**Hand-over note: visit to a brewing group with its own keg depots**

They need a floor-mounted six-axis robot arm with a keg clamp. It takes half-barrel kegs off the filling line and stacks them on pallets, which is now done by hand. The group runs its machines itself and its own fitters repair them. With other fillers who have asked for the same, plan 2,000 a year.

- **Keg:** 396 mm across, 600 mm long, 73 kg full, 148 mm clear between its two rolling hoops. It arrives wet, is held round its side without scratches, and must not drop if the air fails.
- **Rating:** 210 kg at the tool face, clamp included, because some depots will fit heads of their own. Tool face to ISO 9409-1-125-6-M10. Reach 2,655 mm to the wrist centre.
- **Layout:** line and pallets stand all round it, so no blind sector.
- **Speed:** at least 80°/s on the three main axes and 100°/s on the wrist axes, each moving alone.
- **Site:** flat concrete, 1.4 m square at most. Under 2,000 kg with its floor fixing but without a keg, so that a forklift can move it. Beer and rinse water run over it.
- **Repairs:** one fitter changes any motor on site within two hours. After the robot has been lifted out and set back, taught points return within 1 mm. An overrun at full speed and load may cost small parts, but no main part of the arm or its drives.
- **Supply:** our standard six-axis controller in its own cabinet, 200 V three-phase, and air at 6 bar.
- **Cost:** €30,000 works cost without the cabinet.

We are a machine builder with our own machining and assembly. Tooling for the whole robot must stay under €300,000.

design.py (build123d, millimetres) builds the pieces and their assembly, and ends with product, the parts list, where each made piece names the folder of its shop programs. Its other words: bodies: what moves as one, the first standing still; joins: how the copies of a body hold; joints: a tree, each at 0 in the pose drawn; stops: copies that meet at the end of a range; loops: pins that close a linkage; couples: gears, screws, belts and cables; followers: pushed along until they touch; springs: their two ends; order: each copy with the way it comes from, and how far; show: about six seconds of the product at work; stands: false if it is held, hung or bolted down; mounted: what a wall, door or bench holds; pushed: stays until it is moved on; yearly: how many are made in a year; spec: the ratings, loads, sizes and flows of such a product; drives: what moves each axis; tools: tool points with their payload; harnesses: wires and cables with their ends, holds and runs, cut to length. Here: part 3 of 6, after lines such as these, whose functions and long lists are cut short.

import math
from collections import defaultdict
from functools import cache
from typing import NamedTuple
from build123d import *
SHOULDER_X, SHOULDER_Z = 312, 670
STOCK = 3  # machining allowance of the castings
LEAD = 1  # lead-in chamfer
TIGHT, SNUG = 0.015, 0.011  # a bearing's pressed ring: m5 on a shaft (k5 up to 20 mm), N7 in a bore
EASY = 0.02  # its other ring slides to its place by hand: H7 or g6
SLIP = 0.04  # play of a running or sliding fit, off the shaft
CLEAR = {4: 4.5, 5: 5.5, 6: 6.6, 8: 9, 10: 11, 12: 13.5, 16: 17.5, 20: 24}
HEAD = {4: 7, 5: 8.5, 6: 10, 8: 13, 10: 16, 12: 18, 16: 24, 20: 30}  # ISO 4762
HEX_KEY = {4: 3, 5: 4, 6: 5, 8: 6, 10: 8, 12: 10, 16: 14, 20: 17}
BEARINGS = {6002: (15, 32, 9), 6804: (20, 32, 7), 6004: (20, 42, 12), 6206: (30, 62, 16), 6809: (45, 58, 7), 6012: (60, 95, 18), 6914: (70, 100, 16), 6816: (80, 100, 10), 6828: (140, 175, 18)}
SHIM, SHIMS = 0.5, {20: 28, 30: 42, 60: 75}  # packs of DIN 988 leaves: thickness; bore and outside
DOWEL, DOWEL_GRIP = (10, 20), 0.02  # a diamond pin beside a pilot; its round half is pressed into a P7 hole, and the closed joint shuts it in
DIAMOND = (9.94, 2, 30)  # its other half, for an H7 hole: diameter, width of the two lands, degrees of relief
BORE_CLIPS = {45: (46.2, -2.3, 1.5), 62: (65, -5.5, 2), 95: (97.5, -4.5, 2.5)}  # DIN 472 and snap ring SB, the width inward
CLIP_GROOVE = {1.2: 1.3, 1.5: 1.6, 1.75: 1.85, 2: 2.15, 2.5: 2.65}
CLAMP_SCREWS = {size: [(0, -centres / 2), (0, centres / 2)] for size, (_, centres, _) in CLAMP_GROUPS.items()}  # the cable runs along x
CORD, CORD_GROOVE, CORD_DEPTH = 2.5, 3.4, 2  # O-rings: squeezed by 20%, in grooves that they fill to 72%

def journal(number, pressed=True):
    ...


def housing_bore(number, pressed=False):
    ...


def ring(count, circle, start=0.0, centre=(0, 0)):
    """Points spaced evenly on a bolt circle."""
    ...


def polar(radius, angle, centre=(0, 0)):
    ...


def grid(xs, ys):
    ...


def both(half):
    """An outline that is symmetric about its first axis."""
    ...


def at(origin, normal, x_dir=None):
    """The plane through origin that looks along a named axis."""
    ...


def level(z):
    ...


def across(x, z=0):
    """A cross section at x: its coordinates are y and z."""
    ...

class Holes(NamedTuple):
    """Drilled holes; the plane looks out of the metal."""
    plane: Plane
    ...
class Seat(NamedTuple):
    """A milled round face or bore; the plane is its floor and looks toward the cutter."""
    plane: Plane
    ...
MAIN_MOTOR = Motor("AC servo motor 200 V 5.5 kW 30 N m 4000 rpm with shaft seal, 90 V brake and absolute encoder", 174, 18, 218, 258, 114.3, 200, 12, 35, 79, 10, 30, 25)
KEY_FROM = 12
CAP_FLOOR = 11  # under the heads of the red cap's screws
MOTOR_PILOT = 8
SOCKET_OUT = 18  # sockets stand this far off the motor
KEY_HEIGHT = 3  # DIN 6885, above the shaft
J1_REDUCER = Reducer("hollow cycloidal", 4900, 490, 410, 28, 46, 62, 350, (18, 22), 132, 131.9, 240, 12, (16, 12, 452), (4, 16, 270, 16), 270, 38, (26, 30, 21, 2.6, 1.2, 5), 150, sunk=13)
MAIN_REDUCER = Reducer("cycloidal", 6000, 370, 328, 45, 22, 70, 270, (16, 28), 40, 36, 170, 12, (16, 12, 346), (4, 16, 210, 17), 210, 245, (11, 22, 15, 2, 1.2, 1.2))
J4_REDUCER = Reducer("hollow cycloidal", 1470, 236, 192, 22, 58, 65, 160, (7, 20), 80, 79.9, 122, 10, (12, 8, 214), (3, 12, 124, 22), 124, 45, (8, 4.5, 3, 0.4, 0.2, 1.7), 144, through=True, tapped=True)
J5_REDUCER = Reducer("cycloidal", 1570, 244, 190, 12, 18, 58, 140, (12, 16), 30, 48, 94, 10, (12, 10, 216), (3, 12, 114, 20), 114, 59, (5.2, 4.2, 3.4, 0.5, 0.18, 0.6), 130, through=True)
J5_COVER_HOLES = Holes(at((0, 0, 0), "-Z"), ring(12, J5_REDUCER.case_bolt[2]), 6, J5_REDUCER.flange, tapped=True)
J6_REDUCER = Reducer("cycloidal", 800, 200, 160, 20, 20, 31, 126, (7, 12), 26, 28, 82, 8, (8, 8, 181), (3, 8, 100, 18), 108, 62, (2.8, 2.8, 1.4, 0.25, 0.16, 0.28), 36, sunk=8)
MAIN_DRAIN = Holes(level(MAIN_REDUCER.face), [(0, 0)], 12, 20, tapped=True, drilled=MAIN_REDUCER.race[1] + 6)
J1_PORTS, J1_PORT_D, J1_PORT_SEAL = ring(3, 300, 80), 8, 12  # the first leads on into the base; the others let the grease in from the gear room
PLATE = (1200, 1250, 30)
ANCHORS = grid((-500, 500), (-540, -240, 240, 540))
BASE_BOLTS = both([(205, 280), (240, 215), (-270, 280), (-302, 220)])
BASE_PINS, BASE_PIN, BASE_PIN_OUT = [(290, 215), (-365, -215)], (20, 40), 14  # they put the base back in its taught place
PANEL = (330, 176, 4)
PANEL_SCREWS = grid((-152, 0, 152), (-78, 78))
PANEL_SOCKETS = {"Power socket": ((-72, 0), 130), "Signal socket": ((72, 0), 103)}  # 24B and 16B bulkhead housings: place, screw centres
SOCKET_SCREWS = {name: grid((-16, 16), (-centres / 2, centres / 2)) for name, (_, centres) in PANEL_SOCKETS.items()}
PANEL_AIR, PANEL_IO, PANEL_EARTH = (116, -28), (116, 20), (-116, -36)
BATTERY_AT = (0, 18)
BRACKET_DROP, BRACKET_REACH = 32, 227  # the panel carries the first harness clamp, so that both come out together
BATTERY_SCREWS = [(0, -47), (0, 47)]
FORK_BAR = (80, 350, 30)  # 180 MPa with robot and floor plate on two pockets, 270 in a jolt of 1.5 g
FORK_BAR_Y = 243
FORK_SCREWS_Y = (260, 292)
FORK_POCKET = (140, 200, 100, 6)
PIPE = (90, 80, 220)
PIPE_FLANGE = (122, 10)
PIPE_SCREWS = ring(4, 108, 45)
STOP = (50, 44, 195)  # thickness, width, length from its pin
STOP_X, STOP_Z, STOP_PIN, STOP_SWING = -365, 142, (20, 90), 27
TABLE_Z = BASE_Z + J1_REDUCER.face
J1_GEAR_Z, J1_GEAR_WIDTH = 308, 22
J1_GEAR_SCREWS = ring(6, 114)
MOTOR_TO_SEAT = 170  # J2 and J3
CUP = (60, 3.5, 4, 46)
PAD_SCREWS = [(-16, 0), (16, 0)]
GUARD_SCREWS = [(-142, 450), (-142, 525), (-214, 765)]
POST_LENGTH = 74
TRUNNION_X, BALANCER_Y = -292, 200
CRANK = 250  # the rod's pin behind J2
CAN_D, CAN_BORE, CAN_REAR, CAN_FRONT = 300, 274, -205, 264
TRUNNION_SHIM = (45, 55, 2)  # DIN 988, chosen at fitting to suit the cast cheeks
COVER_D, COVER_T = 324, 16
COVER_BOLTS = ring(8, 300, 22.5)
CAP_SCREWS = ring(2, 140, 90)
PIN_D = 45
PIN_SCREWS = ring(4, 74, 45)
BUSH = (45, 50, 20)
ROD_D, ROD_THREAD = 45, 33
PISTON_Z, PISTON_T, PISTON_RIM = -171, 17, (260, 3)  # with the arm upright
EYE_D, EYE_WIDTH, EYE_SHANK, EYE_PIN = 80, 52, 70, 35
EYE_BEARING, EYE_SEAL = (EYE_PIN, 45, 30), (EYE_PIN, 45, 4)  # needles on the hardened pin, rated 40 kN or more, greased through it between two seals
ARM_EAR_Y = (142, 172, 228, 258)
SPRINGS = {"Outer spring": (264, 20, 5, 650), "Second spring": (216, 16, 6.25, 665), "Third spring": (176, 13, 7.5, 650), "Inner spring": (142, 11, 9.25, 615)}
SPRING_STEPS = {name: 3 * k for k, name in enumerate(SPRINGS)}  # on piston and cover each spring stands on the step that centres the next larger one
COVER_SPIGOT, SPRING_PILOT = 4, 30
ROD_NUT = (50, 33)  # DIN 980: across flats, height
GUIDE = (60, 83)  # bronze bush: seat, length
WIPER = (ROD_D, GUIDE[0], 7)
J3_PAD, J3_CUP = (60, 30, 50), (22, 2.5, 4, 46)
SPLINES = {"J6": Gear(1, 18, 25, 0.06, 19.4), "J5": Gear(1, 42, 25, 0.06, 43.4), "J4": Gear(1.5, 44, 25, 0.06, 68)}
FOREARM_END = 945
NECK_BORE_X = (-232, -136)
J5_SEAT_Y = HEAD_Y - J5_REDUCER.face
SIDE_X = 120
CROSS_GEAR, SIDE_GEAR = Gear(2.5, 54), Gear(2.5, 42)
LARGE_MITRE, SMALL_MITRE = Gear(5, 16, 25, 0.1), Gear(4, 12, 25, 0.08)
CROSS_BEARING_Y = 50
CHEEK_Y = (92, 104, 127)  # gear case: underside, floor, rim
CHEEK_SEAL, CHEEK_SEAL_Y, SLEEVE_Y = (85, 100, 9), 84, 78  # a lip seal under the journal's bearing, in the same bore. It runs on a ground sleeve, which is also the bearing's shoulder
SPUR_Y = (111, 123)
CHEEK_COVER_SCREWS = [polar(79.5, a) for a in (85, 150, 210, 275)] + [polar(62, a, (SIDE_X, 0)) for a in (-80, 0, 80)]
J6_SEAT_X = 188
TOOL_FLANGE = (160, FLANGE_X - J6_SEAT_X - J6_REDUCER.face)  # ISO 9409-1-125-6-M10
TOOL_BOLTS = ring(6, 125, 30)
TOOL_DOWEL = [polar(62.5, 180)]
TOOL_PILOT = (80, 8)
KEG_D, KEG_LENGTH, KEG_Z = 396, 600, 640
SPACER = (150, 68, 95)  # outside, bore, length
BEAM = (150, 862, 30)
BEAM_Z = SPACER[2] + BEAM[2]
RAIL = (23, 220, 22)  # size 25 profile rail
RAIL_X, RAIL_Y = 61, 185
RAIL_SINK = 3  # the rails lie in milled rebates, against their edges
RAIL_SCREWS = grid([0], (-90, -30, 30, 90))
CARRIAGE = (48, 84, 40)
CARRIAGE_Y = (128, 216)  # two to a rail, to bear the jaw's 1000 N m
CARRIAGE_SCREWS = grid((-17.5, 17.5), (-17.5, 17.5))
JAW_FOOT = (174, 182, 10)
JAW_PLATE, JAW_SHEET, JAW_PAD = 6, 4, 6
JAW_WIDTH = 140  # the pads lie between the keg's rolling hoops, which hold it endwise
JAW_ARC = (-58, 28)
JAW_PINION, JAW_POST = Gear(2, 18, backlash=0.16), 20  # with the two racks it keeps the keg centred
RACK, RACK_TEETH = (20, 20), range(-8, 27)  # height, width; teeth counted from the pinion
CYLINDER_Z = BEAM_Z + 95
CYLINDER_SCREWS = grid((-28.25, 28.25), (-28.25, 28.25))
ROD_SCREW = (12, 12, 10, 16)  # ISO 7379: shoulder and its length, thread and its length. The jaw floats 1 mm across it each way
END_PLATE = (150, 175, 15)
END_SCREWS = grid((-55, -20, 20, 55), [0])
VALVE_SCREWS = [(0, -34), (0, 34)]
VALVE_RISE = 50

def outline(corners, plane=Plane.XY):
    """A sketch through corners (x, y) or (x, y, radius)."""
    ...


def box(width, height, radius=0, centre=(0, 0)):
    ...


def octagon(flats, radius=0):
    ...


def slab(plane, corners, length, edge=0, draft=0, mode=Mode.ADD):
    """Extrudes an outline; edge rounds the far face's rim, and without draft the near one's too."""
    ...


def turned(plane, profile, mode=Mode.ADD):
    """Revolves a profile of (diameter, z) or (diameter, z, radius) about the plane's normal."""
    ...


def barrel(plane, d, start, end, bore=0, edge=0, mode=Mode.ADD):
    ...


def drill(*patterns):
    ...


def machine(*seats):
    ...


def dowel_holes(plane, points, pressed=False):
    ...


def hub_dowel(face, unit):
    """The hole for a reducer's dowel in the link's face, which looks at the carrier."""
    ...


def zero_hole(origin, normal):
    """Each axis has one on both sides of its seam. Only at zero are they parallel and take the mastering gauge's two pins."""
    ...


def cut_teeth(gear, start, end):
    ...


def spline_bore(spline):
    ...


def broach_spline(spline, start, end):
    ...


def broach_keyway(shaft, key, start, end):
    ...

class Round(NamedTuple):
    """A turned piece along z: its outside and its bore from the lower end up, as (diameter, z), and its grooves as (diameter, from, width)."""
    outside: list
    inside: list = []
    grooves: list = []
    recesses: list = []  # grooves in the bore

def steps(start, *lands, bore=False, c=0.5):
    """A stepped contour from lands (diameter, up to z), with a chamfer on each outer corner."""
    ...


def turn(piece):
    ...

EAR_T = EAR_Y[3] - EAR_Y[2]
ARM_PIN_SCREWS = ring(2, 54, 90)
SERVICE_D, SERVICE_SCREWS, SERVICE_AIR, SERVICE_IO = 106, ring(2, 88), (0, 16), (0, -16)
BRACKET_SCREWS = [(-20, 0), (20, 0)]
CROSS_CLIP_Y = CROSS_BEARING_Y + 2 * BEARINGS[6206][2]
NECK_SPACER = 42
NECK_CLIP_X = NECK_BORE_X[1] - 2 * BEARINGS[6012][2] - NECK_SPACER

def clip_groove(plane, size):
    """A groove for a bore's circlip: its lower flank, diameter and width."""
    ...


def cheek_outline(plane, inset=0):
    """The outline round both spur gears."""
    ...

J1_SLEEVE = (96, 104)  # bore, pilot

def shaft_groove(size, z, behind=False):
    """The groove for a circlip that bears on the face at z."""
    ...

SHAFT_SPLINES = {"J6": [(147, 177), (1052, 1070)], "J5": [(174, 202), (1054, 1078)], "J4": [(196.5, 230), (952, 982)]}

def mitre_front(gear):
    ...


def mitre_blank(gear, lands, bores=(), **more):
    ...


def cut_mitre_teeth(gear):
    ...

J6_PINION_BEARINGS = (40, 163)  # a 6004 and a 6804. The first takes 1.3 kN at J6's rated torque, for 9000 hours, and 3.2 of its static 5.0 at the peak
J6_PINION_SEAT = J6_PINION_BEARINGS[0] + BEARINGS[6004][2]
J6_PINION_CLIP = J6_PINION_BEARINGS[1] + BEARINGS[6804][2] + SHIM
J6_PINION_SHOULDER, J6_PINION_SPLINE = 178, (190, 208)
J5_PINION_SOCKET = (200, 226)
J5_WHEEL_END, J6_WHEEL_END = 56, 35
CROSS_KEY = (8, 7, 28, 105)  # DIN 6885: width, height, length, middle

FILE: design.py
MITRES = {
    "J5 pinion": mitre_blank(LARGE_MITRE, [(68, -NECK_BORE_X[1] - SHIM), (journal(6012), J5_PINION_SOCKET[1])],
                             [(housing_bore(6004, True), J6_PINION_SEAT), (36, J6_PINION_SEAT + 2), (25, J6_PINION_BEARINGS[1]),
                              (housing_bore(6804, True), J5_PINION_SOCKET[0] - 6), (spline_bore(SPLINES["J5"]), J5_PINION_SOCKET[1])],
                             grooves=[shaft_groove(60, SHIM - NECK_CLIP_X)], recesses=[(45, J5_PINION_SOCKET[0] - 6, 6)]),
    "J5 wheel": mitre_blank(LARGE_MITRE, [(44, J5_WHEEL_END)], [(spline_bore(SPLINES["J6"]), J5_WHEEL_END)]),
    "J6 pinion": mitre_blank(SMALL_MITRE, [(25, J6_PINION_BEARINGS[0] - SHIM), (journal(6804, False), J6_PINION_SHOULDER), (SPLINES["J6"].root_d - 0.25, J6_PINION_SPLINE[0]), (SPLINES["J6"].tip_d, J6_PINION_SPLINE[1])],
                             grooves=[shaft_groove(20, J6_PINION_CLIP)]),
    "J6 wheel": mitre_blank(SMALL_MITRE, [(27, J6_WHEEL_END)], [(spline_bore(SPLINES["J6"]), J6_WHEEL_END)]),
    "cross shaft": mitre_blank(SMALL_MITRE, [(36, CROSS_BEARING_Y - SHIM), (journal(6206), CROSS_CLIP_Y), (BEARINGS[6206][0] - SLIP, SPUR_Y[1] + 3.5)], grooves=[shaft_groove(30, SPUR_Y[1])])}
KEYWAY_FLOOR = at((BEARINGS[6206][0] / 2 + KEY_HEIGHT - CROSS_KEY[1], 0, CROSS_KEY[3]), "+X", (0, 0, 1))


@cache
def make_j5_mitre_pinion():
    with BuildPart() as pinion:
        turn(MITRES["J5 pinion"])
        cut_mitre_teeth(LARGE_MITRE)
        broach_spline(SPLINES["J5"], J5_PINION_SOCKET[0] - 3, J5_PINION_SOCKET[1])
    return pinion.part


@cache
def make_j6_mitre_pinion():
    with BuildPart() as pinion:
        turn(MITRES["J6 pinion"])
        cut_mitre_teeth(SMALL_MITRE)
        cut_teeth(SPLINES["J6"], *J6_PINION_SPLINE)
    return pinion.part


@cache
def make_mitre_wheel(axis):
    with BuildPart() as wheel:
        turn(MITRES[f"{axis} wheel"])
        cut_mitre_teeth(LARGE_MITRE if axis == "J5" else SMALL_MITRE)
        broach_spline(SPLINES["J6"], 0, J5_WHEEL_END)
    return wheel.part


@cache
def make_cross_shaft():
    with BuildPart() as shaft:
        turn(MITRES["cross shaft"])
        cut_mitre_teeth(SMALL_MITRE)
        with BuildSketch(KEYWAY_FLOOR):
            SlotOverall(CROSS_KEY[2], CROSS_KEY[0])
        extrude(amount=10, mode=Mode.SUBTRACT)
    return shaft.part


SPUR_BLANKS = {gear: Round(steps(CROSS_CLIP_Y + SHIM, (43, SPUR_Y[0]), (gear.tip_d, SPUR_Y[1])), steps(CROSS_CLIP_Y + SHIM, (BEARINGS[6206][0], SPUR_Y[1]), bore=True)) for gear in (CROSS_GEAR, SIDE_GEAR)}


@cache
def make_spur_gear(gear):
    with BuildPart() as spur:
        turn(SPUR_BLANKS[gear])
        broach_keyway(BEARINGS[6206][0], CROSS_KEY[0], CROSS_CLIP_Y, SPUR_Y[1])
        cut_teeth(gear, *SPUR_Y)
    return spur.part


# ================================================================ turned pieces
class Turned(NamedTuple):
    blank: Round
    holes: list = []
    seats: list = []


def turned_piece(piece):
    with BuildPart() as part:
        turn(piece.blank)
        drill(*piece.holes)
        machine(*piece.seats)
    return part.part


PIPE_GROOVE = (PIPE[0] - 2 * CORD_DEPTH, 12, CORD_GROOVE)
CABLE_PIPE = Turned(Round(steps(-PIPE_FLANGE[1], (PIPE_FLANGE[0], 0), (PIPE[0] - SLIP, PIPE[2] - PIPE_FLANGE[1]), c=1), steps(-PIPE_FLANGE[1], (PIPE[1], PIPE[2] - PIPE_FLANGE[1]), bore=True, c=1), [PIPE_GROOVE]),
                    [Holes(at((0, 0, -PIPE_FLANGE[1]), "-Z"), PIPE_SCREWS, CLEAR[6], PIPE_FLANGE[1] + 1)])
CRUSH_CUP, J3_CRUSH_CUP = (Turned(Round(steps(0, (d, height)), [(0, 0), (0, floor), *steps(floor, (d - 2 * wall, height), bore=True, c=0)]), [Holes(at((0, 0, 0), "-Z"), [(0, 0)], CLEAR[6], floor + 1)])
                           for d, wall, floor, height in (CUP, J3_CUP))
SEAL_SLEEVE = Turned(Round(steps(SLEEVE_Y, (CHEEK_SEAL[0], CHEEK_Y[0] + 2)), steps(SLEEVE_Y, (BEARINGS[6816][0] - TIGHT, CHEEK_Y[0] + 2), bore=True)))
BEARING_SPACER = Turned(Round(steps(0, (69, NECK_SPACER)), steps(0, (BEARINGS[6012][0] + 0.2, NECK_SPACER), bore=True)))
WRIST_COVER_T = 36
COVER_CLAMP = at((84, 0, WRIST_COVER_T), "+Z")
WRIST_COVER = Turned(Round(steps(0, (240, WRIST_COVER_T), c=1), [*steps(0, (J5_REDUCER.pilot, J5_REDUCER.spigot + 1), (150, 26), bore=True, c=1)[:-2], (150, 26), (0, 26), (0, WRIST_COVER_T)]),
                     [Holes(level(WRIST_COVER_T), J5_COVER_HOLES.points, CLEAR[6], WRIST_COVER_T + 1), Holes(level(WRIST_COVER_T), [(0, 0)], 10, 14, tapped=True), Holes(COVER_CLAMP, CLAMP_SCREWS[2], 6, 14, tapped=True)],
                     [Seat(level(WRIST_COVER_T - 7), 11, 7, CLEAR[6], points=J5_COVER_HOLES.points), Seat(at((0, 0, 11), "-Z"), 17.5, 11, points=J5_REDUCER.case_points)])  # the pockets clear the heads of the case's screws
FLANGE_DOWEL = hub_dowel(at((0, 0, -TOOL_FLANGE[1]), "-Z"), J6_REDUCER)._replace(depth=TOOL_FLANGE[1] + 2)

FLANGE = Turned(Round(steps(-TOOL_FLANGE[1] - 5, (J6_REDUCER.bore - SLIP, -TOOL_FLANGE[1]), (TOOL_FLANGE[0], 0)), [(0, -TOOL_FLANGE[1] - 5), (0, -TOOL_PILOT[1]), (TOOL_PILOT[0], -TOOL_PILOT[1]), (TOOL_PILOT[0], -LEAD), (TOOL_PILOT[0] + 2 * LEAD, 0)]),
                [Holes(Plane.XY, J6_REDUCER.hub_points, CLEAR[8], TOOL_FLANGE[1] + 1), Holes(Plane.XY, TOOL_BOLTS, 10, TOOL_FLANGE[1] + 4, tapped=True), Holes(Plane.XY, TOOL_DOWEL, 10, TOOL_FLANGE[1] + 2, reamed=True),
                 FLANGE_DOWEL, zero_hole((TOOL_FLANGE[0] / 2, 0, -TOOL_FLANGE[1] / 2), "+X")],
                [Seat(level(-9), 14, 9, CLEAR[8], points=J6_REDUCER.hub_points)])
COVER_SEAT, COVER_FACE = CAN_FRONT - COVER_SPIGOT, CAN_FRONT + COVER_T
COVER_BACK, GUIDE_END = COVER_SEAT - SPRING_PILOT, COVER_FACE - WIPER[2]
PILOTS = [(outside - 2 * wire - 2, SPRING_STEPS[name]) for name, (outside, wire, *_) in SPRINGS.items()]  # diameter, foot
# Grease goes from the cover's nipple through a groove round the bush and four holes to a groove round the rod
GREASE_GROOVE, COVER_INLET = (COVER_BACK + 14, 6), at((-38, 0, COVER_FACE), "+Z")
BALANCER_COVER = Turned(Round(steps(COVER_BACK, *[(d, COVER_SEAT - foot) for d, foot in PILOTS[::-1]], (CAN_BORE + 2 * STOCK - 0.1, CAN_FRONT), (COVER_D, COVER_FACE), c=1),
                              steps(COVER_BACK, (GUIDE[0], COVER_FACE), bore=True, c=1), recesses=[(GUIDE[0] + 14, *GREASE_GROOVE)]),
                        [Holes(level(COVER_FACE), COVER_BOLTS, CLEAR[10], COVER_T + 1), Holes(COVER_INLET, [(0, 0)], 8, 12, tapped=True, drilled=COVER_FACE - GREASE_GROOVE[0] - 1)])
GUIDE_GRIP, GUIDE_BORE = 0.06, ROD_D + 0.08  # pressing closes the bore by 0.05, which leaves 0.07 round the chromed rod
GUIDE_BUSH = Turned(Round(steps(GUIDE_END - GUIDE[1], (GUIDE[0] + 8, COVER_BACK), (GUIDE[0] + GUIDE_GRIP, GUIDE_END), c=1), steps(GUIDE_END - GUIDE[1], (GUIDE_BORE, GUIDE_END), bore=True, c=1), recesses=[(ROD_D + 3, *GREASE_GROOVE)]),
                    [Holes(at((*p, GREASE_GROOVE[0] + GREASE_GROOVE[1] / 2), name), [(0, 0)], 4, 9) for p, name in zip(ring(4, GUIDE[0] + 1), ("+X", "+Y", "-X", "-Y"))])
PISTON_BACK, NUT_SEAT, PISTON_NOSE = PISTON_Z - PISTON_T, PISTON_Z + 5, PISTON_Z + SPRING_PILOT
PISTON_STEPS = [(d, top) for (d, _), top in zip(PILOTS, [*[PISTON_Z + foot for _, foot in PILOTS[1:]], PISTON_NOSE])]
PISTON = Turned(Round([(224, PISTON_BACK), (PISTON_RIM[0], PISTON_Z - PISTON_RIM[1]), *steps(PISTON_Z - PISTON_RIM[1], (PISTON_RIM[0], PISTON_Z), *PISTON_STEPS, c=1)[2:]],
                      steps(PISTON_BACK, (74, NUT_SEAT), (ROD_THREAD + 0.2, PISTON_NOSE), bore=True)))
ROD_SHOULDER = SHOULDER_X - TRUNNION_X - CRANK - EYE_SHANK
ROD_THREADS = [(NUT_SEAT - ROD_NUT[1] - 2, NUT_SEAT + 6), (ROD_SHOULDER + 35, ROD_SHOULDER + 5)]
PULL_ROD = Turned(Round(steps(ROD_THREADS[0][0], (ROD_THREAD, PISTON_NOSE), (ROD_D - 0.06, ROD_SHOULDER), (ROD_THREAD, ROD_THREADS[1][0]), c=1.5), grooves=[(30, ROD_THREADS[0][1], 5), (30, ROD_SHOULDER, 5)]))
PIN_FLANGE = 8
PIN_LENGTH = EAR_T + TRUNNION_SHIM[2] + BUSH[2]
TRUNNION_PIN = Turned(Round(steps(-PIN_LENGTH, (PIN_D - SLIP, 0), (96, PIN_FLANGE), c=1)),
                      [Holes(level(PIN_FLANGE), PIN_SCREWS, CLEAR[8], PIN_FLANGE + 1), Holes(level(PIN_FLANGE), [(0, 0)], 8, 12, tapped=True, drilled=PIN_FLANGE + PIN_LENGTH + 1)])  # grease goes through to the bush
ROD_PIN_TIP, ROD_PIN_PORT = ARM_EAR_Y[0] - ARM_EAR_Y[3], BALANCER_Y - ARM_EAR_Y[3] + EYE_BEARING[2] / 2 + 3  # the grease comes out beside the needles' track
ROD_PIN = Turned(Round([(EYE_PIN - 3, ROD_PIN_TIP), (EYE_PIN - EASY, ROD_PIN_TIP + 4), *steps(ROD_PIN_TIP, (EYE_PIN - EASY, 0), (70, PIN_FLANGE), c=1)[2:]]),
                 [Holes(level(PIN_FLANGE), ARM_PIN_SCREWS, CLEAR[6], PIN_FLANGE + 1), Holes(level(PIN_FLANGE), [(0, 0)], 8, 12, tapped=True, drilled=PIN_FLANGE - ROD_PIN_PORT + 2),
                  Holes(at((EYE_PIN / 2, 0, ROD_PIN_PORT), "+X"), [(0, 0)], 3, EYE_PIN / 2)])
SPACER_POST, VALVE_POST = (Turned(Round(steps(0, (18, length)), steps(0, (CLEAR[thread], length), bore=True, c=0))) for length, thread in ((POST_LENGTH, 8), (VALVE_RISE, 6)))
RACK_TOP = CARRIAGE[2] - RAIL_SINK
PINION_CLIP_Z = RACK_TOP + 0.3
PINION_POST = Round(steps(-BEAM[2] - 4, (28, -BEAM[2]), (JAW_POST - SLIP, PINION_CLIP_Z + 4)), grooves=[shaft_groove(JAW_POST, PINION_CLIP_Z)])
SPACER_DOWEL = dowel_holes(at((0, 0, 0), "-Z"), TOOL_DOWEL, pressed=True)
GRIPPER_SPACER = Turned(Round(steps(2 - TOOL_PILOT[1], (TOOL_PILOT[0] - SLIP, 0), (SPACER[0], SPACER[2]), c=1), steps(2 - TOOL_PILOT[1], (SPACER[1], SPACER[2]), bore=True, c=1)),
                        [Holes(SPACER_DOWEL.plane, TOOL_BOLTS, CLEAR[10], SPACER[2] / 2 + 1), SPACER_DOWEL,
                         Holes(level(SPACER[2]), TOOL_BOLTS, CLEAR[10], SPACER[2] / 2 + 1), Holes(level(SPACER[2]), TOOL_DOWEL, 10, 14, reamed=True)])


def make_cable_pipe():
    return turned_piece(CABLE_PIPE)


@cache
def make_crush_cup():
    return turned_piece(CRUSH_CUP)


@cache
def make_j3_crush_cup():
    return turned_piece(J3_CRUSH_CUP)


@cache
def make_j3_buffer():
    with BuildPart() as buffer:
        slab(Plane.XY, box(*J3_PAD[:2], 5), J3_PAD[2], 2, draft=1)
        turned([at((*p, 0), "+Z") for p in PAD_SCREWS], [(0, 0), (J3_CUP[0] + LEAD, 0), (J3_CUP[0], J3_CUP[3] - 8), (J3_CUP[0], J3_CUP[3]), (0, J3_CUP[3])], Mode.SUBTRACT)
    return buffer.part


def make_seal_sleeve():
    return turned_piece(SEAL_SLEEVE)


def make_bearing_spacer():
    return turned_piece(BEARING_SPACER)


def make_wrist_cover():
    return turned_piece(WRIST_COVER)


def make_tool_flange():
    return turned_piece(FLANGE)


def make_balancer_cover():
    return turned_piece(BALANCER_COVER)


def make_guide_bush():
    return turned_piece(GUIDE_BUSH)


def make_piston():
    return turned_piece(PISTON)


def make_pull_rod():
    return turned_piece(PULL_ROD)


@cache
def make_trunnion_pin():
    return turned_piece(TRUNNION_PIN)


def make_rod_pin():
    return turned_piece(ROD_PIN)


@cache
def make_spacer_post():
    return turned_piece(SPACER_POST)


@cache
def make_valve_post():
    return turned_piece(VALVE_POST)


def make_pinion_post():
    with BuildPart() as post:
        turn(PINION_POST)
    return post.part


def make_gripper_spacer():
    return turned_piece(GRIPPER_SPACER)


# The rod's eye lies flat: z along its pin, the rod toward -x.
EYE_FLATS, EYE_BORE = 54, EYE_BEARING[1] - TIGHT
EYE_GROOVES = [clip_groove(level(z), EYE_BEARING[1]) for z in (EYE_BEARING[2] / 2, -EYE_BEARING[2] / 2 - CLIP_GROOVE[BORE_CLIPS[EYE_BEARING[1]][2]])]  # a snap ring on each side of the bearing
EYE_THREAD = Holes(at((-EYE_SHANK, 0, 0), "-X"), [(0, 0)], ROD_THREAD, 38, tapped=True, drilled=42)
EYE_OUTLINE = both([(EYE_D / 2, EYE_D / 2, 38), (-26, EYE_D / 2, 30), (-48, EYE_FLATS / 2, 20), (-EYE_SHANK - 4, EYE_FLATS / 2, 5)])


@cache
def rod_eye_forging():
    with BuildPart() as eye:
        extrude(outline(EYE_OUTLINE), EYE_WIDTH / 2 + 2, both=True, taper=5)
    return eye.part


@cache
def make_rod_eye():
    with BuildPart() as eye:
        add(rod_eye_forging())
        Box(2 * EYE_SHANK, 2 * EYE_D, EYE_WIDTH, mode=Mode.INTERSECT)
        Hole(EYE_BORE / 2)
        for plane, d, width in EYE_GROOVES:
            barrel(plane, d, 0, width, mode=Mode.SUBTRACT)
        drill(EYE_THREAD)
    return eye.part


@cache
def make_spring(name):
    """The room that the coils take."""
    outside, wire, *_ = SPRINGS[name]
    with BuildPart() as spring:
        barrel(Plane.XY, outside, 0, SPRING_LENGTHS[name], outside - 2 * wire)
    return spring.part


# ================================================================ plates
def through(points, d, thickness):
    return Holes(level(thickness), points, d, thickness + 1)


def around(centres, pattern):
    return [(x + u, y + v) for x, y in centres for u, v in pattern]


PLATE_OUTLINE, PANEL_OUTLINE = box(*PLATE[:2], 10), box(*PANEL[:2], 8)
PLATE_HOLES = [through(ANCHORS, 22, PLATE[2]), Holes(level(PLATE[2]), BASE_BOLTS, 20, PLATE[2] + 6, tapped=True), Holes(level(PLATE[2]), BASE_PINS, BASE_PIN[0], PLATE[2] + 2, reamed=True)]
FORK_BAR_OUTLINE = box(*FORK_BAR[:2], 6, (0, FORK_BAR_Y + FORK_BAR[1] / 2))
FORK_BAR_HOLES = [through(grid([0], FORK_SCREWS_Y), CLEAR[16], FORK_BAR[2])]
STOP_OUTLINE = both([(STOP[2], STOP[1] / 2, 5), (-STOP[1] / 2, STOP[1] / 2, 20)])
STOP_HOLES = [through([(0, 0)], STOP_PIN[0] + 0.5, STOP[0])]
PANEL_WINDOWS = [box(36, centres - 17, 3, place) for place, centres in PANEL_SOCKETS.values()]
PANEL_SOCKET_SCREWS = [p for name, (place, _) in PANEL_SOCKETS.items() for p in around([place], SOCKET_SCREWS[name])]
BRACKET_FOOT_SCREWS = [(11, -24), (11, 24)]
PANEL_BRACKET_SCREWS = [(y, -BRACKET_DROP - x) for x, y in BRACKET_FOOT_SCREWS]
PANEL_HOLES = [through([*PANEL_SCREWS, *PANEL_BRACKET_SCREWS, PANEL_EARTH], CLEAR[6], PANEL[2]), through([PANEL_AIR, PANEL_IO, BATTERY_AT], 16.2, PANEL[2])]
PANEL_THREADS = [Holes(level(PANEL[2]), PANEL_SOCKET_SCREWS + around([BATTERY_AT], BATTERY_SCREWS), 4, PANEL[2] + 2, tapped=True)]
SERVICE_HOLES = [through(SERVICE_SCREWS, CLEAR[6], PANEL[2]), through([SERVICE_AIR, SERVICE_IO], 16.2, PANEL[2])]
CAP = (165, 5)
CAP_HOLES = [through(CAP_SCREWS, CLEAR[6], CAP[1])]
CHEEK_COVER_T, GASKET = 4, (0.5, 10.5)  # the gasket's thickness and width
CHEEK_COVER_HOLES = [through(CHEEK_COVER_SCREWS, CLEAR[5], CHEEK_COVER_T)]
CHEEK_PORTS = Holes(level(CHEEK_COVER_T), [(70, 50), (70, -50)], 8, CHEEK_COVER_T + 3, tapped=True)  # nipple and relief plug, with the mesh between them


@cache
def make_floor_plate():
    with BuildPart() as plate:
        slab(Plane.XY, PLATE_OUTLINE, PLATE[2])
        drill(*PLATE_HOLES)
    return plate.part


@cache
def make_fork_bar():
    with BuildPart() as bar:
        slab(Plane.XY, FORK_BAR_OUTLINE, FORK_BAR[2])
        drill(*FORK_BAR_HOLES)
    return bar.part


def make_j1_stop():
    with BuildPart() as stop:
        slab(Plane.XY, STOP_OUTLINE, STOP[0])
        drill(*STOP_HOLES)
    return stop.part


@cache
def make_fork_pocket():
    length, width, height, wall = FORK_POCKET
    with BuildPart() as pocket:
        with BuildSketch(Plane.YZ):
            RectangleRounded(width, height, 2 * wall)
            RectangleRounded(width - 2 * wall, height - 2 * wall, wall, mode=Mode.SUBTRACT)
        extrude(amount=length / 2, both=True)
    return pocket.part


@cache
def make_connector_panel():
    with BuildPart() as panel:
        slab(Plane.XY, PANEL_OUTLINE, PANEL[2])
        for window in PANEL_WINDOWS:
            slab(Plane.XY, window, PANEL[2], mode=Mode.SUBTRACT)
        drill(*PANEL_HOLES, *PANEL_THREADS)
    return panel.part


@cache
def make_elbow_panel():
    with BuildPart() as panel:
        barrel(Plane.XY, SERVICE_D, 0, PANEL[2])
        drill(*SERVICE_HOLES)
    return panel.part


@cache
def make_balancer_cap():
    with BuildPart() as cap:
        barrel(Plane.XY, CAP[0], 0, CAP[1])
        drill(*CAP_HOLES)
    return cap.part


@cache
def make_gear_case_cover():
    with BuildPart() as cover:
        extrude(cheek_outline(Plane.XY), CHEEK_COVER_T)
        drill(*CHEEK_COVER_HOLES, CHEEK_PORTS)
    return cover.part


def make_gear_case_gasket():
    with BuildPart() as gasket:
        extrude(cheek_outline(Plane.XY), GASKET[0])
        extrude(cheek_outline(Plane.XY, GASKET[1]), GASKET[0], mode=Mode.SUBTRACT)
        drill(*CHEEK_COVER_HOLES)
    return gasket.part


# ================================================================ bent sheet
class Bent(NamedTuple):
    """A strip that starts along +x on z = 0, bent with an inside radius of one thickness; holes are (leg, along it, across, diameter)."""
    t: float
    width: float
    legs: list
    angles: list
    holes: list = []

    def planes(self):
        """The start of each straight leg, on the underside."""
        places = [Location()]
        for leg, angle in zip(self.legs, self.angles):
            centre = 2 * self.t if angle > 0 else -self.t
            places.append(places[-1] * Pos(leg, 0, centre) * Rot(Y=-angle) * Pos(0, 0, -centre))
        return [Plane(place) for place in places]


def bend(strip):
    t, planes = strip.t, strip.planes()
    for plane, leg, angle in zip(planes, strip.legs, [*strip.angles, 0]):
        slab(plane, box(leg, strip.width, centre=(leg / 2, 0)), t)
        if angle:
            section = outline(box(strip.width, t, centre=(0, t / 2)), Plane(plane.location * across(leg).location))
            revolve(section, Axis(plane.from_local_coords((leg, 0, 2 * t if angle > 0 else -t)), plane.y_dir * -angle), abs(angle))
    drill(*[Holes(planes[leg].offset(t), [(x, y)], d, t + 0.5) for leg, x, y, d in strip.holes])


GUARD_EDGE = (-132, 612)  # front edge and middle
GUARD = Bent(3, 352, [99, 39], [90], [(0, GUARD_EDGE[0] - x, z - GUARD_EDGE[1], CLEAR[8]) for x, z in GUARD_SCREWS])
ARM_COVER = Bent(2, 250, [20, 50, 84, 50, 20], [90, -90, -90, 90], [(leg, 10, y, CLEAR[6]) for leg in (0, 4) for y in (-100, 100)])
ELBOW_BRACKET = Bent(4, 96, [70, 150], [90], [*[(0, 34 + x, y, CLEAR[8]) for x, y in BRACKET_SCREWS], *[(1, 130 + x, y, CLEAR[6]) for x, y in CLAMP_SCREWS[5]]])
PANEL_BRACKET = Bent(4, 76, [22, BRACKET_REACH + 18], [90])
PANEL_CLAMP = Plane(PANEL_BRACKET.planes()[1].location * Pos(BRACKET_REACH, 0, PANEL_BRACKET.t))
PANEL_BRACKET_HOLES = [Holes(face, points, 6, PANEL_BRACKET.t + 2, tapped=True) for face, points in ((at((0, 0, 0), "-Z"), BRACKET_FOOT_SCREWS), (PANEL_CLAMP, CLAMP_SCREWS[5]))]


@cache
def make_cable_guard():
    with BuildPart() as guard:
        bend(GUARD)
    return guard.part


@cache
def make_arm_cover():
    with BuildPart() as cover:
        bend(ARM_COVER)
    return cover.part


def make_panel_bracket():
    with BuildPart() as bracket:
        bend(PANEL_BRACKET)
        drill(*PANEL_BRACKET_HOLES)
    return bracket.part


@cache
def make_elbow_bracket():
    with BuildPart() as bracket:
        bend(ELBOW_BRACKET)
    return bracket.part


# ================================================================ gripper
RAILS = grid((-RAIL_X, RAIL_X), (-RAIL_Y, RAIL_Y))
RAIL_EDGE = RAIL_X - RAIL[0] / 2
REBATE_START, REBATE_CORNER = 60, 10
CARRIAGES = grid((-RAIL_X, RAIL_X), CARRIAGE_Y)
RACK_BACK = JAW_PINION.pitch_d / 2 - JAW_PINION.module + RACK[0]
RACK_SCREWS = grid([RACK_BACK - 7.5], (92, 126, 160))
BEAM_HOLES = [through(TOOL_BOLTS, CLEAR[10], BEAM[2]), Holes(level(BEAM[2]), TOOL_DOWEL, 10, BEAM[2] + 2, reamed=True),
              Holes(level(BEAM[2]), [(0, 0)], JAW_POST, BEAM[2] + 2, reamed=True), Holes(level(BEAM[2]), VALVE_SCREWS, 6, 15, tapped=True),
              Holes(level(BEAM[2] - RAIL_SINK), around(RAILS, RAIL_SCREWS), 6, 15, tapped=True),
              *[Holes(at((0, way * BEAM[1] / 2, BEAM[2] / 2), name), END_SCREWS, 8, 24, tapped=True) for way, name in ((1, "+Y"), (-1, "-Y"))]]
BEAM_CLAMP = at((-30, 150, 0), "-Z", (0, 1, 0))
BEAM_HOLES.append(Holes(BEAM_CLAMP, CLAMP_SCREWS[2], 6, 14, tapped=True))
END_RISE = CYLINDER_Z - BEAM_Z + BEAM[2] / 2
END_HOLES = [through(END_SCREWS + around([(0, END_RISE)], CYLINDER_SCREWS), CLEAR[8], END_PLATE[2])]
FOOT_TOP = BEAM_Z + RACK_TOP + JAW_FOOT[2]
FOOT_OUTLINE = box(JAW_FOOT[0], JAW_FOOT[1], 6, (0, sum(CARRIAGE_Y) / 2))
FOOT_HOLES = [through(around(CARRIAGES, CARRIAGE_SCREWS) + RACK_SCREWS, CLEAR[6], JAW_FOOT[2])]
FOOT_RIDGE = (28, 2)  # the underside is faced after welding, on both sides of this strip
FOOT_DRAINS = through(grid([0], (100, 150, 205, 245)), CLEAR[6], JAW_FOOT[2] + FOOT_RIDGE[1])  # they drain the box, and hold it on the mill
SHELL_R = KEG_D / 2 + JAW_PAD
JAW_BACK, BACK_PAST = SHELL_R + JAW_SHEET + 14, 45
# Back, shell and two ribs make a box. A rib's corners, from the keg's axis; it follows the shell to its tip.
RIB_ARC = [polar(SHELL_R + JAW_SHEET, angle) for angle in (JAW_ARC[0] + 4, -20, JAW_ARC[1] - 2)]
RIB_CORNERS = [RIB_ARC[2], (RIB_ARC[2][0] + 8, RIB_ARC[2][1]), (JAW_BACK, BACK_PAST), (JAW_BACK, FOOT_TOP - KEG_Z), (RIB_ARC[0][0], FOOT_TOP - KEG_Z), RIB_ARC[0]]
BACK_OUTLINE = box(2 * RAIL_X - JAW_PLATE, KEG_Z + BACK_PAST - FOOT_TOP, centre=(0, (KEG_Z + BACK_PAST - FOOT_TOP) / 2))
BACK_HOLES = [through([(0, CYLINDER_Z - FOOT_TOP)], ROD_SCREW[0] + 2, JAW_PLATE)]


@cache
def make_gripper_beam():
    with BuildPart() as beam:
        slab(Plane.XY, box(*BEAM[:2]), BEAM[2])
        for x, y in grid((-1, 1), (-1, 1)):
            slab(level(BEAM[2] - RAIL_SINK), box(*BEAM[:2], REBATE_CORNER, (x * (RAIL_EDGE + BEAM[0] / 2), y * (REBATE_START + BEAM[1] / 2))), RAIL_SINK, mode=Mode.SUBTRACT)
        drill(*BEAM_HOLES)
    return beam.part


@cache
def make_end_plate():
    with BuildPart() as plate:
        slab(Plane.XY, box(*END_PLATE[:2], centre=(0, (END_PLATE[1] - BEAM[2]) / 2)), END_PLATE[2])
        drill(*END_HOLES)
    return plate.part


@cache
def make_jaw_foot():
    with BuildPart() as foot:
        slab(Plane.XY, FOOT_OUTLINE, JAW_FOOT[2])
        slab(Plane.XY, box(FOOT_RIDGE[0], JAW_FOOT[1], centre=(0, sum(CARRIAGE_Y) / 2)), -FOOT_RIDGE[1])
        drill(FOOT_DRAINS, *FOOT_HOLES)
    return foot.part


def rib_outline():
    with BuildSketch() as sketch:
        with BuildLine():
            Polyline(*RIB_CORNERS)
            ThreePointArc(*RIB_ARC)
        make_face()
    return sketch.sketch


@cache
def make_jaw_rib():
    with BuildPart() as rib:
        extrude(rib_outline(), JAW_PLATE, dir=(0, 0, 1))
    return rib.part


@cache
def make_jaw_back():
    with BuildPart() as back:
        slab(Plane.XY, BACK_OUTLINE, JAW_PLATE)
        drill(*BACK_HOLES)
    return back.part


def rolled(radius, thickness):
    """A strip round the keg, whose axis is z."""
    with BuildPart() as strip:
        revolve(outline(box(thickness, JAW_WIDTH, centre=(radius + thickness / 2, 0)), Plane.XZ), Axis.Z, JAW_ARC[1] - JAW_ARC[0])
    return strip.part


@cache
def make_jaw_shell():
    return rolled(SHELL_R, JAW_SHEET)


@cache
def make_jaw_pad():
    return rolled(KEG_D / 2, JAW_PAD)


# ================================================================ bought: servo motors
def motor_layout(motor):
    """Where the inside lies along the shaft: bore, stator from and to, rear wall, brake, bearing."""
    return motor.square - 18, -motor.body + 72, -34, -motor.body + 48, -motor.body + 6, motor.shaft + 34


def motor_sockets(motor):
    """The mouths of the power, brake and encoder sockets, with their diameters."""
    wall = motor.square / 2
    return {"power": (at((0, -wall - SOCKET_OUT, -motor.body + 85), "-Y"), 40 if motor == MAIN_MOTOR else 26), "brake": (at((0, -wall - SOCKET_OUT, -motor.body + 26), "-Y"), 14),
            "encoder": (at((0, -44 - SOCKET_OUT, -motor.length + 13), "-Y"), 18)}


@cache
def make_motor_housing(motor):
    bore, _, front, wall, _, bearing = motor_layout(motor)
    with BuildPart() as housing:
        slab(level(-motor.body), octagon(motor.square - 2, 4), motor.body - 2)
        slab(level(-motor.flange), box(motor.square, motor.square, 14), motor.flange)
        turned(Plane.XY, [(0, 0), (motor.pilot - SLIP, 0), (motor.pilot - SLIP, MOTOR_PILOT - 0.5), (motor.pilot - 1, MOTOR_PILOT), (0, MOTOR_PILOT)])
        barrel(Plane.XY, motor.pilot + 2, 2.8, 2.8 + CORD_GROOVE, round(motor.pilot - 4), mode=Mode.SUBTRACT)
        for name in ("power", "brake"):
            mouth, d = motor_sockets(motor)[name]
            slab(mouth.offset(-SOCKET_OUT - 2), box(d + 14, d + 14, 3), 7)
            barrel(mouth, d, -SOCKET_OUT, 0)
        turned(Plane.XY, [(0, 10), (motor.shaft + 1, 10), (motor.shaft + 1, -6), (bearing, -6), (bearing, -22), (bore, -22), (bore, wall + 16), (bearing, wall + 16),
                          (bearing, wall), (motor.shaft + 14, wall), (motor.shaft + 14, wall - 4), (bore, wall - 4), (bore, -motor.body), (0, -motor.body)], Mode.SUBTRACT)
        drill(Holes(Plane.XY, motor.bolts, CLEAR[motor.bolt], motor.flange + 1), motor.cap_holes)
    return housing.part


@cache
def make_motor_stator(motor):
    bore, rear, front, *_ = motor_layout(motor)
    with BuildPart() as stator:
        barrel(Plane.XY, bore, rear, front, round(0.62 * bore))
    return stator.part


@cache
def make_motor_rotor(motor):
    bore, rear, front, wall, *_ = motor_layout(motor)
    magnets, collar = round(0.62 * bore) - 2, motor.shaft + 8
    with BuildPart() as rotor:
        turn(Round(steps(-motor.length + 10, (10, -motor.body + 4), (motor.shaft - SLIP, wall + 16.05), (collar, rear + 8), (magnets, front - 8), (collar, -22.05), (motor.shaft - SLIP, motor.shaft_length))))
        slab(level(KEY_FROM), box(2 * KEY_HEIGHT, motor.key - SLIP, centre=(motor.shaft / 2, 0)), motor.shaft_length - KEY_FROM - 6)
        drill(Holes(level(motor.shaft_length), [(0, 0)], 8, 20, tapped=True))
    return rotor.part


@cache
def make_motor_bearing(motor):
    with BuildPart() as bearing:
        barrel(Plane.XY, motor_layout(motor)[5], 0, 16, motor.shaft)
    return bearing.part


@cache
def make_motor_brake(motor):
    bore, _, _, wall, rear, _ = motor_layout(motor)
    with BuildPart() as brake:
        turned(Plane.XY, [(motor.shaft + 1, rear), (bore - 30, rear), (bore - 30, rear + 12), (bore - 10, rear + 12), (bore - 10, wall - 4), (motor.shaft + 1, wall - 4)])
    return brake.part


@cache
def make_motor_encoder(motor):
    with BuildPart() as encoder:
        barrel(Plane.XY, 70, -motor.length + 3, -motor.body - 8)
        barrel(Plane.XY, 11, -motor.length + 8, -motor.body, mode=Mode.SUBTRACT)
    return encoder.part


@cache
def make_motor_cap(motor):
    back = at((0, 0, -motor.body), "-Z")
    with BuildPart() as cap:
        slab(back, octagon(motor.square - 2, 8), 15, 2, draft=3)
        slab(back.offset(CAP_FLOOR + 1), octagon(motor.square - 14, 6), 4, mode=Mode.SUBTRACT)  # it leaves a raised rim
        machine(Seat(back.offset(CAP_FLOOR), 8, 4, points=motor.cap_holes.points))
        drill(Holes(back.offset(CAP_FLOOR), motor.cap_holes.points, CLEAR[4], CAP_FLOOR + 1))
        slab(back, octagon(92, 10), motor.length - motor.body, 4, draft=3)
        mouth, d = motor_sockets(motor)["encoder"]
        slab(mouth.offset(-SOCKET_OUT - 6), box(44, 23, 3), 14)
        barrel(mouth, d, -SOCKET_OUT, 0)
        for point in ring(4, 100, 45):
            barrel(back.shift_origin(back.from_local_coords(point)), 12, CAP_FLOOR, 19)
        barrel(back, 78, -1, motor.length - motor.body - 3, mode=Mode.SUBTRACT)
    return cap.part


# ================================================================ bought: reducers
def case_bore(unit):
    return unit.hub + 2 * unit.race[0]


def pillars(unit, plane, grow=0):
    """The carrier's three pillars, which the discs' windows clear."""
    count, thread, circle, step = unit.hub_bolt
    span = step * (count - 1)
    with BuildSketch() as sketch:
        for group in range(3):
            SlotArc(Edge.make_circle(circle / 2, start_angle=120 * group - span / 2, end_angle=120 * group + span / 2), 1.6 * thread + grow)
    return plane * sketch.sketch


def face_groove(face, bore):
    barrel(face, bore + CORD + CORD_GROOVE, -CORD_DEPTH, 0, bore + CORD - CORD_GROOVE, mode=Mode.SUBTRACT)


def crank_d(unit):
    return round(unit.hub / 10)


@cache
def make_reducer_case(unit):
    behind = [(unit.pilot - 10, -unit.spigot), (unit.pilot - 10, -unit.pilot_length)] if unit.spigot > unit.pilot_length else []
    _, thread, _ = unit.case_bolt
    with BuildPart() as case:
        turn(Round([*behind, (unit.pilot - 1, -unit.pilot_length), (unit.pilot - SLIP, 0.5 - unit.pilot_length), (unit.pilot - SLIP, 0), (unit.outer, 0), (unit.outer, unit.flange - 1), (unit.outer - 2, unit.flange),
                    *steps(unit.flange, (unit.pilot - 8 - SLIP, unit.nose - LEAD), c=0), (unit.pilot - 8 - 2 * LEAD, unit.nose)], [(case_bore(unit), -unit.spigot), (case_bore(unit), unit.nose)], [(unit.pilot - 4, -8.7, CORD_GROOVE)]))
        drill(Holes(at((0, 0, 0), "-Z"), unit.case_points, thread, 20, tapped=True) if unit.tapped else Holes(level(unit.flange), unit.case_points, CLEAR[thread], unit.flange + 1))
        if unit == J5_REDUCER:
            drill(J5_COVER_HOLES)
        if unit.sunk:
            with Locations(*[(*p, unit.flange - unit.sunk / 2) for p in unit.case_points]):
                Cylinder(HEAD[thread] / 2 + 1, unit.sunk, mode=Mode.SUBTRACT)
    return case.part

@cache
def make_reducer_carrier(unit):
    inner, outer, thread = unit.race[1] - unit.spigot, unit.nose - unit.race[1], unit.hub_bolt[1]
    with BuildPart() as carrier:
        barrel(Plane.XY, unit.hub - SLIP, -unit.spigot, inner)
        extrude(pillars(unit, level(inner)), outer - inner, dir=(0, 0, 1))
        turned(Plane.XY, [(0, outer), (unit.hub - SLIP, outer), (unit.hub - SLIP, unit.face - 0.5), (unit.hub - 1, unit.face), (0, unit.face)])
        barrel(Plane.XY, unit.bore, -unit.spigot, outer if unit == MAIN_REDUCER else unit.face, mode=Mode.SUBTRACT)
        with Locations(*[(*p, -unit.spigot) for p in unit.cranks]):
            Cylinder(crank_d(unit) / 2, unit.spigot + outer + 8, align=(Align.CENTER, Align.CENTER, Align.MIN), mode=Mode.SUBTRACT)
        face = level(unit.face)
        if unit.face_seal:
            face_groove(face, unit.face_seal)
        if unit == MAIN_REDUCER:
            drill(MAIN_DRAIN)
        if unit == J1_REDUCER:
            drill(Holes(face, J1_PORTS[:1], J1_PORT_D, unit.face - outer + 1), Holes(level(inner), J1_PORTS[1:], J1_PORT_D, unit.race[1] + 1))
            face_groove(at((*J1_PORTS[0], unit.face), "+Z"), J1_PORT_SEAL)
        drill(Holes(face, unit.hub_points, CLEAR[thread], unit.face + unit.spigot + 1) if unit.through else Holes(face, unit.hub_points, thread, 1.75 * thread, tapped=True))
        drill(dowel_holes(face, unit.dowel_points))
    return carrier.part


@cache
def make_reducer_bearing(unit):
    with BuildPart() as bearing:
        barrel(Plane.XY, case_bore(unit), 0, unit.race[1] - 0.05, unit.hub)
    return bearing.part


@cache
def make_reducer_discs(unit):
    """The two lobed discs, half a turn apart on the cranks; the lobes are left plain."""
    with BuildPart() as discs:
        for throw, start, end in ((1.5, 1, unit.disc), (-1.5, unit.disc, 2 * unit.disc - 1)):
            barrel(at((throw, 0, unit.race[1] - unit.spigot), "+Z"), case_bore(unit) - 4, start, end)
        if unit == J1_REDUCER:
            drill(Holes(level(unit.face), J1_PORTS, 2 * J1_PORT_D, unit.face + unit.spigot))
        barrel(Plane.XY, unit.bore + 4, -unit.spigot, unit.face, mode=Mode.SUBTRACT)
        extrude(pillars(unit, level(-unit.spigot), 4), unit.spigot + unit.face, dir=(0, 0, 1), mode=Mode.SUBTRACT)
        with Locations(*unit.cranks):
            Cylinder(crank_d(unit) / 2, 300, mode=Mode.SUBTRACT)
    return discs.part


@cache
def make_reducer_crank(unit):
    with BuildPart() as crank:
        turn(Round(steps(unit.gear_z, (unit.crank_circle - unit.sun - 1, unit.gear_z + unit.gears), (crank_d(unit), unit.nose - unit.race[1] + 8))))
    return crank.part


@cache
def make_keg():
    r, half = KEG_D, KEG_LENGTH / 2
    skin = [(r - 22, half - 16, 3), (r - 22, half, 6), (r + 6, half, 6), (r + 6, half - 16, 3), (r - 4, half - 20), (r - 4, 218), (r - 10, 213), (r, 206), (r, 118, 10), (r + 20, 96, 14), (r, 74, 10)]
    with BuildPart() as keg:
        turned(Plane.XY, [(0, half - 16), *skin, *[(d, -z, *c) for d, z, *c in reversed(skin)], (0, 16 - half)])
        for end in (Plane.XY, at((0, 0, 0), "-Z")):
            turned(end, [(0, half + 1), (r - 22, half + 1), (r - 22, half - 18), (r - 9, half - 22), (r - 9, 222), (r - 30, 222), (r - 150, 262, 150), (0, 264)], Mode.SUBTRACT)
        turned(Plane.XY, both([(0, 261), (r - 152, 259, 150), (r - 32, 218), (r - 4, 200)]), Mode.SUBTRACT)
        barrel(Plane.XY, 62, 262, half - 6)
        slab(at((0, 0, half - 48), "+X").rotated((0, 0, 28)).offset(160), box(110, 34, 16), 60, mode=Mode.SUBTRACT)
        slab(at((0, 0, half - 48), "+X").rotated((0, 0, 208)).offset(160), box(110, 34, 16), 60, mode=Mode.SUBTRACT)
    return keg.part


# The reducers' input gears; their teeth are not drawn.
INPUT_BOLT_Z = MOTOR_TO_SEAT - MAIN_REDUCER.spigot - 1
J1_SLEEVE_TOP = TABLE_Z - J1_GEAR_Z


@cache
def make_main_input():
    """In the motor's coordinates."""
    motor = MAIN_MOTOR
    with BuildPart() as gear:
        turn(Round(steps(MOTOR_PILOT + 2, (56, motor.shaft_length + 12), (MAIN_REDUCER.sun, INPUT_BOLT_Z)), steps(MOTOR_PILOT + 2, (motor.shaft, motor.shaft_length), (CLEAR[8], INPUT_BOLT_Z), bore=True)))
        broach_keyway(motor.shaft, motor.key, 0, motor.shaft_length)
    return gear.part


def collar(unit):
    """The lands that keep an input gear between the carrier's two plates."""
    return (unit.bore - 0.1, unit.race[1] - unit.spigot + 0.05), (unit.bore + 3, unit.nose - unit.race[1] - 0.05)


@cache
def make_j1_input():
    unit = J1_REDUCER
    with BuildPart() as sleeve:
        turn(Round(steps(J1_SLEEVE_TOP, *collar(unit), (unit.bore - 0.1, unit.nose)), steps(J1_SLEEVE_TOP, (J1_SLEEVE[1], J1_SLEEVE_TOP + 4), (J1_SLEEVE[0], unit.nose), bore=True, c=0.3)))
        drill(Holes(at((0, 0, J1_SLEEVE_TOP), "-Z"), J1_GEAR_SCREWS, 8, 16, tapped=True))
    return sleeve.part


@cache
def make_j4_input():
    unit, floor = J4_REDUCER, FOREARM_END + J4_REDUCER.face - SHAFT_SPLINES["J4"][1][1] - 2
    with BuildPart() as sleeve:
        turn(Round(steps(unit.gear_z, *collar(unit), (unit.bore - 0.1, unit.nose)), steps(unit.gear_z, (52, floor), (spline_bore(SPLINES["J4"]), unit.nose), bore=True)))
        broach_spline(SPLINES["J4"], floor, unit.nose)
    return sleeve.part


@cache
def make_j5_input():
    unit, shoulder, end = J5_REDUCER, -J5_SEAT_Y - J5_WHEEL_END - SHIM, -J5_SEAT_Y - mitre_front(LARGE_MITRE) - 0.5
    with BuildPart() as shaft:
        turn(Round(steps(unit.gear_z, (unit.sun, unit.gear_z + unit.gears), *collar(unit), (unit.bore - 0.1, shoulder), (SPLINES["J6"].tip_d, end))))
        cut_teeth(SPLINES["J6"], shoulder, end)
        drill(Holes(level(end), [(0, 0)], 8, 18, tapped=True))
    return shaft.part


@cache
def make_j6_input():
    unit, apex = J6_REDUCER, SIDE_X - J6_SEAT_X
    end, shoulder = apex + mitre_front(SMALL_MITRE) + 0.5, apex + J6_WHEEL_END + SHIM
    with BuildPart() as shaft:
        turn(Round(steps(end, (SPLINES["J6"].tip_d, shoulder), (unit.sun, unit.gear_z + unit.gears), *collar(unit), (unit.bore - 0.1, unit.nose - 2))))
        cut_teeth(SPLINES["J6"], end, shoulder)
        drill(Holes(at((0, 0, end), "-Z"), [(0, 0)], 8, 18, tapped=True))
    return shaft.part


# ================================================================ bought: standard parts
@cache
def make_screw(d, length):
    with BuildPart() as screw:
        turned(Plane.XY, [(0, -length), (d - 1.2, -length), (d, 0.6 - length), (d, 0), (HEAD[d], 0), (HEAD[d], 0.9 * d), (HEAD[d] - 0.2 * d, d), (0, d)])
        with BuildSketch(level(d)):
            RegularPolygon(HEX_KEY[d] / 2, 6, major_radius=False)
        extrude(amount=-0.55 * d, mode=Mode.SUBTRACT)
    return screw.part


def hexagon(flats):
    return ring(6, flats / math.cos(math.pi / 6))


@cache
def make_nut(d, flats, height):
    with BuildPart() as nut:
        slab(Plane.XY, hexagon(flats), height)
        Hole(d / 2)
    return nut.part


@cache
def make_lock_nut():
    with BuildPart() as nut:
        slab(Plane.XY, hexagon(10), 5.2)
        turned(Plane.XY, [(0, 5.2), (9.4, 5.2), (8, 7), (0, 7)])
        Hole(3)
    return nut.part


@cache
def make_ring(bore, outside, height):
    """A washer, plain bush or shaft seal."""
    with BuildPart() as part:
        barrel(Plane.XY, max(bore, outside), 0, height, min(bore, outside))
    return part.part


def make_eye_bearing():
    """Ring and needles as one, F6 under the needles."""
    return make_ring(EYE_PIN + 0.03, *EYE_BEARING[1:])


def make_shim(size):
    return make_ring(size + 0.1, SHIMS[size], SHIM)


@cache
def make_o_ring(bore):
    with BuildPart() as seal:
        Torus((bore + CORD) / 2, CORD / 2)
    return seal.part


def ball_row(number):
    """Pitch circle and ball diameter."""
    d, big, _ = BEARINGS[number]
    return (d + big) / 2, 0.29 * (big - d)


@cache
def make_bearing_ring(number, outer):
    (d, big, width), (circle, ball) = BEARINGS[number], ball_row(number)
    with BuildPart() as race:
        outside, bore = (big, circle + 0.6 * ball) if outer else (circle - 0.6 * ball, d)
        turn(Round(steps(0, (outside, width), c=0.3), steps(0, (bore, width), bore=True, c=0.3)))
        with Locations((0, 0, width / 2)):
            Torus(circle / 2, (ball + SLIP / 2) / 2, mode=Mode.SUBTRACT)
    return race.part


@cache
def make_bearing_balls(number):
    """The balls in their cage."""
    (circle, ball), middle = ball_row(number), BEARINGS[number][2] / 2
    with BuildPart() as row:
        barrel(level(middle), circle + 0.3 * ball, -0.2 * ball, 0.2 * ball, circle - 0.3 * ball)
        with Locations((0, 0, middle)), PolarLocations(circle / 2, int(1.6 * circle / ball)):
            Sphere(ball / 2)
    return row.part


@cache
def make_circlip(groove, width, thickness):
    (bore, bore_x), (outside, outside_x) = sorted([(groove, 0), (groove + 1.6 * width, -0.2 * width)])
    with BuildPart() as clip:
        barrel(at((outside_x, 0, 0), "+Z"), outside, 0, thickness)
        barrel(at((bore_x, 0, 0), "+Z"), bore, 0, thickness, mode=Mode.SUBTRACT)
        slab(Plane.XY, [(0, 0), polar(groove, -15), polar(groove, 15)], thickness, mode=Mode.SUBTRACT)
    return clip.part


@cache
def make_key():
    with BuildPart() as key:
        with BuildSketch():
            SlotOverall(CROSS_KEY[2], CROSS_KEY[0])
        extrude(amount=CROSS_KEY[1])
    return key.part


@cache
def make_dowel(d, length):
    with BuildPart() as dowel:
        turn(Round(steps(0, (d, length), c=d / 10)))
    return dowel.part


@cache
def make_diamond_pin():
    (d, length), (head, land, relief) = DOWEL, DIAMOND
    slope = math.tan(math.radians(relief))
    waist = (land + math.sqrt(head ** 2 - land ** 2) * slope) / 2
    with BuildPart() as pin:
        add(make_dowel(d, length))
        barrel(Plane.XY, 2 * d, length / 2, length, head, mode=Mode.SUBTRACT)
        with BuildSketch(level(length / 2)):
            Circle(d)
            Polygon((waist, 0), (0, waist / slope), (-waist, 0), (0, -waist / slope), align=None, mode=Mode.SUBTRACT)
        extrude(amount=length / 2, mode=Mode.SUBTRACT)
    return pin.part


@cache
def make_shoulder_screw():
    shoulder, length, thread, tip = ROD_SCREW
    with BuildPart() as screw:
        turn(Round(steps(-length - tip, (thread, -length), (shoulder, 0), (18, 9), c=0.3)))
        slab(level(4), hexagon(6), 5, mode=Mode.SUBTRACT)
    return screw.part
